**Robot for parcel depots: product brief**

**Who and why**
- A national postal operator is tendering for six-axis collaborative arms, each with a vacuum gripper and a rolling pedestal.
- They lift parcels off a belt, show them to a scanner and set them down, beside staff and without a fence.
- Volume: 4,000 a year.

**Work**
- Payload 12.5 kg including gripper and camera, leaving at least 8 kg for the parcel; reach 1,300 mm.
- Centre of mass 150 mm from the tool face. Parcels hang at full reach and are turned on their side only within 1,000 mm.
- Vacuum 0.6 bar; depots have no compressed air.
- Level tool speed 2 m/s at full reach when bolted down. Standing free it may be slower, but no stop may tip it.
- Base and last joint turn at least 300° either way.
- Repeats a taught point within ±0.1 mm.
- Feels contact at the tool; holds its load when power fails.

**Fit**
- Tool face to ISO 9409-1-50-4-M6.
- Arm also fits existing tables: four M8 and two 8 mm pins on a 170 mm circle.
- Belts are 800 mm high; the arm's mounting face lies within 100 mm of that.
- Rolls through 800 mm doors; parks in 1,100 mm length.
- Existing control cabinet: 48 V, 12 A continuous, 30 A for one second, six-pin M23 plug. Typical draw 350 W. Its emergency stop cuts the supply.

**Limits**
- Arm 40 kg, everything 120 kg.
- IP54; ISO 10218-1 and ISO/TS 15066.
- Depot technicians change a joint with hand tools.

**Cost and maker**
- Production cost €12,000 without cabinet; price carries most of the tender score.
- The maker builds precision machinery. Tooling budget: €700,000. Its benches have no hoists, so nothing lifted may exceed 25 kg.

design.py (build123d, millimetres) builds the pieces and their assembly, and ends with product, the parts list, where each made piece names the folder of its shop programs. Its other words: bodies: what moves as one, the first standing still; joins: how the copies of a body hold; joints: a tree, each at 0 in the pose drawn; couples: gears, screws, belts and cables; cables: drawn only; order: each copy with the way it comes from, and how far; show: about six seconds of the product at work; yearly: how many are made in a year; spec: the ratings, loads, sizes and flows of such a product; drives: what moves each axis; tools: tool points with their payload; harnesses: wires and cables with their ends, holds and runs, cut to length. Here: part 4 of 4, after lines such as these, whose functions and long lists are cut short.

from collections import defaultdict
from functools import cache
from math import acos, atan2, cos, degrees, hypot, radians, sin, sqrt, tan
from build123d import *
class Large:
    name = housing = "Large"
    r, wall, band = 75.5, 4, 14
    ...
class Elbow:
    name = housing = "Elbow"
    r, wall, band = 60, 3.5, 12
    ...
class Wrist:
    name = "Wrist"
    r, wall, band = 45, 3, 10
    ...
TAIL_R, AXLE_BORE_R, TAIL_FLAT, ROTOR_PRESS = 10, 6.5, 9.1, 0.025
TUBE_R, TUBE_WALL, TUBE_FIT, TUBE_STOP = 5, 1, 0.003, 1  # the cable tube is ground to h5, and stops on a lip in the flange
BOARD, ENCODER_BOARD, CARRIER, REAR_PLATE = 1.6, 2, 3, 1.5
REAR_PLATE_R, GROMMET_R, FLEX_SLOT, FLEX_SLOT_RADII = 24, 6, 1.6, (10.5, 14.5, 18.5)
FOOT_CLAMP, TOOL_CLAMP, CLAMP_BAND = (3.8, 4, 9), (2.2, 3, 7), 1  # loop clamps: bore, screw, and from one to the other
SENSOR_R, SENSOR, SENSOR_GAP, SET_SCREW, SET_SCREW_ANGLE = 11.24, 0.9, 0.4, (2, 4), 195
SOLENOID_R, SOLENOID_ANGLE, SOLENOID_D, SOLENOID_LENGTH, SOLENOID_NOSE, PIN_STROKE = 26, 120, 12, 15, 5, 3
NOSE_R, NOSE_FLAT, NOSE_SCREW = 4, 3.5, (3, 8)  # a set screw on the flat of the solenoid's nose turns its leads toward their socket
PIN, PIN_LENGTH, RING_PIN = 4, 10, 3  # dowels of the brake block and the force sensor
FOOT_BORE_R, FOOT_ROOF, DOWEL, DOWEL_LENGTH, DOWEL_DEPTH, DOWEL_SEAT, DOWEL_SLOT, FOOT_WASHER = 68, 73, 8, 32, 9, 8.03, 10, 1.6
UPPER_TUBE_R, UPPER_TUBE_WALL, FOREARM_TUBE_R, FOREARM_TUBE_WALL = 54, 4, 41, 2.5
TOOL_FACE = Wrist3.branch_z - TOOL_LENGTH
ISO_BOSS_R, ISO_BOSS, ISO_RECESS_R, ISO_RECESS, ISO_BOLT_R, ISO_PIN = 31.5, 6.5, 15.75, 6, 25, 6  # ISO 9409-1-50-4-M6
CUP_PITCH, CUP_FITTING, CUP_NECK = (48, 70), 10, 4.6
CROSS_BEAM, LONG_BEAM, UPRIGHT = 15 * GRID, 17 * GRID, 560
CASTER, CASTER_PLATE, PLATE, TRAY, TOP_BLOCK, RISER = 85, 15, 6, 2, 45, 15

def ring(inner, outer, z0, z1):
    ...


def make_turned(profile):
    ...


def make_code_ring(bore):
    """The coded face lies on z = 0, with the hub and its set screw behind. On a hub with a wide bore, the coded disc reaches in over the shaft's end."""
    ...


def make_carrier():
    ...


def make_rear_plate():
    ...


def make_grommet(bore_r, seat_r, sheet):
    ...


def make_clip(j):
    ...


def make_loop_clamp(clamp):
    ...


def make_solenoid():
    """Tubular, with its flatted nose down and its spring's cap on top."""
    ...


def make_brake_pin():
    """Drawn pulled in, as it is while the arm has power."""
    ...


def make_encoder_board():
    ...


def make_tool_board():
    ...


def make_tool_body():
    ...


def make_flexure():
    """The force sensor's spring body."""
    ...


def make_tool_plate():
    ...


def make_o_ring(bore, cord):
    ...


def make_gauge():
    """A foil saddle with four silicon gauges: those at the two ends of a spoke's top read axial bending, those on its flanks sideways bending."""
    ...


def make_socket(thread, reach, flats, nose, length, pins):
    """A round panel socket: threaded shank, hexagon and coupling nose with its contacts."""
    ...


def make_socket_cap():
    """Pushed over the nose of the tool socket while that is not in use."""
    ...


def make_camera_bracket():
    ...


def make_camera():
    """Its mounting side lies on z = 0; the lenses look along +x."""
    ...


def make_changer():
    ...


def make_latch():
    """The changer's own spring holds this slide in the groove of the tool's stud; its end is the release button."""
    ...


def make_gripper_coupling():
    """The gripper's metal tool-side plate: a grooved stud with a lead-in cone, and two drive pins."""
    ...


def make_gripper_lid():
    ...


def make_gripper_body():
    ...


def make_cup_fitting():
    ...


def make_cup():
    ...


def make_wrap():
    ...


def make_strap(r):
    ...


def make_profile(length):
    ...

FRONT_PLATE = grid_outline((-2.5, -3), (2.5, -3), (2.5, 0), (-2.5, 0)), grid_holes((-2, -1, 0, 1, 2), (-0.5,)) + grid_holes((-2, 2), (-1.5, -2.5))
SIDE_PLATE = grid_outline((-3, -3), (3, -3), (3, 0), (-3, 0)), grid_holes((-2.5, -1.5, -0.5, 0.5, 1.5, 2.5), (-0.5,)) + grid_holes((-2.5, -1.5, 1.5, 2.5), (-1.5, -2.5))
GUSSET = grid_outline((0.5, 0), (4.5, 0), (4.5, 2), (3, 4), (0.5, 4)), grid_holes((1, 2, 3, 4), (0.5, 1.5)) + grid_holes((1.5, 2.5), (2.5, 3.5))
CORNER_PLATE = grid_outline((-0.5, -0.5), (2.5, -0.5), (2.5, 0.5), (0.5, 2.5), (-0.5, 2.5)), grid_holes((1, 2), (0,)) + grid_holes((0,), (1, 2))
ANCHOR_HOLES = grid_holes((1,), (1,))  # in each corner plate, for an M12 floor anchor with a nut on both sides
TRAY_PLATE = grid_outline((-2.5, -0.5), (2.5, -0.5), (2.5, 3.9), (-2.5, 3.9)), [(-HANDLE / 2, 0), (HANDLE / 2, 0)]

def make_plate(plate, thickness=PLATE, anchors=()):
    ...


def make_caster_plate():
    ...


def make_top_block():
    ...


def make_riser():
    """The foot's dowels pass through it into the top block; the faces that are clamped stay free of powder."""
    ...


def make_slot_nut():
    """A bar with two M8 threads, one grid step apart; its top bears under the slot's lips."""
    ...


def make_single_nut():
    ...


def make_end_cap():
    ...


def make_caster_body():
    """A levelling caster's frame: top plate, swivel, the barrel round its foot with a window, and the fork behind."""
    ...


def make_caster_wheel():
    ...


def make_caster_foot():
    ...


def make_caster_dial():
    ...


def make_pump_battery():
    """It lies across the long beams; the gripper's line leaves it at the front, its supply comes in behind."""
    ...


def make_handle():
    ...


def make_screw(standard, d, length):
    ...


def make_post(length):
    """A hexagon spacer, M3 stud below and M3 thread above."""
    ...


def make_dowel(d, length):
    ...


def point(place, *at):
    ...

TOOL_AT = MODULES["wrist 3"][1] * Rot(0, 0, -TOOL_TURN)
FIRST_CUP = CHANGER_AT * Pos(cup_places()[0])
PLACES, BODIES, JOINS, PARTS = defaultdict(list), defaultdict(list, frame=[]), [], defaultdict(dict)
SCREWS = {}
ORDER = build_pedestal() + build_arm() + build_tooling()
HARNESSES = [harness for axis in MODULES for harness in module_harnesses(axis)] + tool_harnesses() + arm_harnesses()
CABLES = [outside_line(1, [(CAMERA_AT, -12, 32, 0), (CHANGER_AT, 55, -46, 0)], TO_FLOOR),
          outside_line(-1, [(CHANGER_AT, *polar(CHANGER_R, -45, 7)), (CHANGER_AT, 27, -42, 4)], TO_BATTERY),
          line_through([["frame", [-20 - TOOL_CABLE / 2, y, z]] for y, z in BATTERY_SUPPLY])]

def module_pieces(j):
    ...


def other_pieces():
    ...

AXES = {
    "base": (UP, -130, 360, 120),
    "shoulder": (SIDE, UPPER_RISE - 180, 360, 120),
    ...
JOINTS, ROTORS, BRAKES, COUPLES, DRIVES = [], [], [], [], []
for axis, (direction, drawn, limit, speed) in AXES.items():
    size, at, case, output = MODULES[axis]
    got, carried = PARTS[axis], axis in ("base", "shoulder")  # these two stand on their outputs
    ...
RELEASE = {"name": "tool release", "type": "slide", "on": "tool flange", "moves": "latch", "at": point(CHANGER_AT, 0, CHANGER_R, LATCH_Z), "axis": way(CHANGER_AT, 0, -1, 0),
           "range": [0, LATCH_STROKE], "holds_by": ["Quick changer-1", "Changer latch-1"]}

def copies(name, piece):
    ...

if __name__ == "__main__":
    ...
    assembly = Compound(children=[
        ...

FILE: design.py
        *copies("Sealing screw", make_screw("ISO7380", 3, 6)),  # Sealing screw
        *copies("Foot washer", make_turned(ring(4.2, 7.5, 0, FOOT_WASHER))),  # Foot washer
        *copies("Brake solenoid", make_solenoid()),  # Brake solenoid
        *copies("Brake pin", make_brake_pin()),  # Brake pin
        *copies("Motor encoder ring", make_code_ring(TAIL_R)),  # Motor encoder ring
        *copies("Output encoder ring", make_code_ring(TUBE_R)),  # Output encoder ring
        *copies("Encoder carrier", make_carrier()),  # Encoder carrier
        *copies("Encoder board", make_encoder_board()),  # Encoder board
        *copies("Rear plate", make_rear_plate()),  # Rear plate
        *copies("Tool body", make_tool_body()),  # Tool body
        *copies("Sensor flexure", make_flexure()),  # Sensor flexure
        *copies("Strain gauge", make_gauge()),  # Strain gauge
        *copies("Tool plate", make_tool_plate()),  # Tool plate
        *copies("Tool plate seal", make_o_ring(79.3, 1.5)),  # Tool plate seal
        *copies("Tool board", make_tool_board()),  # Tool board
        *copies("Tool socket", make_socket(8, 4.5, 10, 8, 7, 8)),  # Tool socket
        *copies("Tool socket cap", make_socket_cap()),  # Tool socket cap
        *copies("Base socket", make_socket(20, 18, 25, 23, 26, 6)),  # Base socket
        *copies("Tool dowel", make_dowel(ISO_PIN, 14)),  # Tool dowel
        *copies("Dowel 4x10", make_dowel(PIN, PIN_LENGTH)),  # Dowel 4x10
        *copies("Dowel 3x10", make_dowel(RING_PIN, PIN_LENGTH)),  # Dowel 3x10
        *copies("Camera bracket", make_camera_bracket()),  # Camera bracket
        *copies("Camera", make_camera()),  # Camera
        *copies("Quick changer", make_changer()),  # Quick changer
        *copies("Changer latch", make_latch()),  # Changer latch
        *copies("Gripper coupling", make_gripper_coupling()),  # Gripper coupling
        *copies("Gripper lid", make_gripper_lid()),  # Gripper lid
        *copies("Gripper body", make_gripper_body()),  # Gripper body
        *copies("Cup fitting", make_cup_fitting()),  # Cup fitting
        *copies("Suction cup", make_cup()),  # Suction cup
        *copies("Upper arm strap", make_strap(UPPER_TUBE_R)),  # Upper arm strap
        *copies("Forearm strap", make_strap(FOREARM_TUBE_R)),  # Forearm strap
        *copies("Cross beam", make_profile(CROSS_BEAM)),  # Cross beam
        *copies("Long beam", make_profile(LONG_BEAM)),  # Long beam
        *copies("Upright", make_profile(UPRIGHT)),  # Upright
        *copies("Front plate", make_plate(FRONT_PLATE)),  # Front plate
        *copies("Side plate", make_plate(SIDE_PLATE)),  # Side plate
        *copies("Gusset", make_plate(GUSSET)),  # Gusset
        *copies("Corner plate", make_plate(CORNER_PLATE, anchors=ANCHOR_HOLES)),  # Corner plate
        *copies("Caster plate", make_caster_plate()),  # Caster plate
        *copies("Tray", make_plate(TRAY_PLATE, TRAY)),  # Tray
        *copies("Top block", make_top_block()),  # Top block
        *copies("Riser", make_riser()),  # Riser
        *copies("Foot dowel", make_dowel(DOWEL, DOWEL_LENGTH)),  # Foot dowel
        *copies("Slot nut", make_slot_nut()),  # Slot nut
        *copies("Single slot nut", make_single_nut()),  # Single slot nut
        *copies("End cap", make_end_cap()),  # End cap
        *copies("Handle", make_handle()),  # Handle
        *copies("Pump battery", make_pump_battery()),  # Pump battery
        *copies("Caster frame", make_caster_body()),  # Caster frame
        *copies("Caster foot", make_caster_foot()),  # Caster foot
        *copies("Caster dial", make_caster_dial()),  # Caster dial
        *copies("Caster wheel", make_caster_wheel()),  # Caster wheel
        *copies("Post M3x10", make_post(10)),  # Post M3x10
        *copies("Post M3x16", make_post(16)),  # Post M3x16
        *copies("Post M3x7", make_post(7)),  # Post M3x7
        *copies("Post M3x40", make_post(40)),  # Post M3x40
        *copies("Post M3x55", make_post(55)),  # Post M3x55
        *copies("Post M3x8", make_post(8)),  # Post M3x8
        *copies("Large grommet", make_grommet(Large.grip_r, GROMMET_R, REAR_PLATE)),  # Large grommet
        *copies("Large cable clip", make_clip(Large)),  # Large cable clip
        *copies("Elbow grommet", make_grommet(Elbow.grip_r, GROMMET_R, REAR_PLATE)),  # Elbow grommet
        *copies("Wrist grommet", make_grommet(Wrist.grip_r, GROMMET_R, REAR_PLATE)),  # Wrist grommet
        *copies("Wrist cable clip", make_clip(Wrist)),  # Wrist cable clip
        *copies("Foot cable clamp", make_loop_clamp(FOOT_CLAMP)),  # Foot cable clamp
        *copies("Tool cable clamp", make_loop_clamp(TOOL_CLAMP)),  # Tool cable clamp
        *copies("Cable wrap", make_wrap()),  # Cable wrap
        *copies("Button screw M8x18", make_screw("ISO7380", 8, 18)),  # Button screw M8x18
        *copies("Button screw M8x20", make_screw("ISO7380", 8, 20)),  # Button screw M8x20
        *copies("Set screw M2x4", make_screw("ISO4026", *SET_SCREW)),  # Set screw M2x4
        *copies("Set screw M3x8", make_screw("ISO4026", *NOSE_SCREW)),  # Set screw M3x8
        *copies("Countersunk screw M8x25", make_screw("ISO10642", 8, 25)),  # Countersunk screw M8x25
        *copies("Button screw M4x6", make_screw("ISO7380", 4, 6)),  # Button screw M4x6
        *copies("Cap screw M8x50", make_screw("ISO4762", 8, 50)),  # Cap screw M8x50
        *copies("Cap screw M5x45", make_screw("ISO4762", 5, 45)),  # Cap screw M5x45
        *copies("Cap screw M4x10", make_screw("ISO4762", 4, 10)),  # Cap screw M4x10
        *copies("Cap screw M5x30", make_screw("ISO4762", 5, 30)),  # Cap screw M5x30
        *copies("Button screw M2.5x5", make_screw("ISO7380", 2.5, 5)),  # Button screw M2.5x5
        *copies("Button screw M3x6", make_screw("ISO7380", 3, 6)),  # Button screw M3x6
        *copies("Cap screw M5x18", make_screw("ISO4762", 5, 18)),  # Cap screw M5x18
        *copies("Cap screw M4x35", make_screw("ISO4762", 4, 35)),  # Cap screw M4x35
        *copies("Cap screw M3x8", make_screw("ISO4762", 3, 8)),  # Cap screw M3x8
        *copies("Cap screw M4x20", make_screw("ISO4762", 4, 20)),  # Cap screw M4x20
        *copies("Cap screw M4x16", make_screw("ISO4762", 4, 16)),  # Cap screw M4x16
        *copies("Cap screw M3x30", make_screw("ISO4762", 3, 30)),  # Cap screw M3x30
        *copies("Cap screw M2.5x8", make_screw("ISO4762", 2.5, 8)),  # Cap screw M2.5x8
        *copies("Cap screw M3x14", make_screw("ISO4762", 3, 14)),  # Cap screw M3x14
        *copies("Countersunk screw M4x10", make_screw("ISO10642", 4, 10)),  # Countersunk screw M4x10
        *copies("Button screw M4x8", make_screw("ISO7380", 4, 8)),  # Button screw M4x8
        *copies("Cap screw M3x16", make_screw("ISO4762", 3, 16)),  # Cap screw M3x16
        *copies("Cap screw M4x14", make_screw("ISO4762", 4, 14)),  # Cap screw M4x14
        *copies("Cap screw M6x16", make_screw("ISO4762", 6, 16)),  # Cap screw M6x16
    ])

product = {
    "name": "Six-axis collaborative robot arm with vacuum gripper, on a pedestal",
    "yearly": 4000,
    "pieces": module_pieces(Large) | module_pieces(Elbow) | module_pieces(Wrist) | other_pieces() | SCREWS,
    "bodies": dict(BODIES),
    "joins": JOINS,
    "joints": JOINTS + ROTORS + BRAKES + [RELEASE],
    "couples": COUPLES,
    "drives": DRIVES,
    # the rated 12.5 kg include the 3.2 kg of gripper, changer and camera, so a box may weigh 9.3 kg
    "tools": [{"on": "Tool plate-1", "at": point(TOOL_AT, 0, 0, TOOL_FACE), "payload_kg": 12.5}],
    "harnesses": HARNESSES,
    "cables": CABLES,
    "order": ORDER,
    "show": [
        {"move": {"base": -50, "shoulder": -45, "elbow": 5, "wrist 1": 40, "wrist 2": 0, "wrist 3": -45}, "seconds": 1.3},
        {"move": {"base": 20, "shoulder": -5, "elbow": 50, "wrist 1": 10, "wrist 2": -45, "wrist 3": -80}, "seconds": 1.3},
        {"move": {"base": 110, "shoulder": -20, "elbow": 20, "wrist 1": 0, "wrist 2": 0, "wrist 3": 60}, "seconds": 1.3},
        {"move": {"base": 110, "shoulder": -55, "elbow": 25, "wrist 1": 30, "wrist 2": 0, "wrist 3": 60}, "seconds": 0.8},
        {"move": {axis: 0 for axis in AXES}, "seconds": 1.4},
        {"move": {f"{axis} brake": PIN_STROKE for axis in AXES}, "seconds": 0.2},
    ],
    # the arm weighs 33.3 kg; gripper, changer and camera 3.2; the pump's battery with its screws and nuts 1.5; the pedestal's 70 kg are an estimate from the sizes drawn
    "spec": {"grams": 108000, "volts": 48, "watts": 350, "ip": 54, "mates": [["Foot-1", "PCD 170"], ["Tool plate-1", "PCD 50"]],
             "loads": [{"on": "Tool plate-1", "newtons": 123, "way": [0, 0, -1], "at": point(TOOL_AT, 0, 0, TOOL_FACE)}],
             # one of sixteen like ways, from a cup to the gripper's own pump
             "flows": [{"of": "air", "bar": -0.6, "in": point(FIRST_CUP, 0, 0, CUP_FITTING + CUP_NECK), "out": point(FIRST_CUP, 0, 0, -7), "bore": 3.5}]},
}
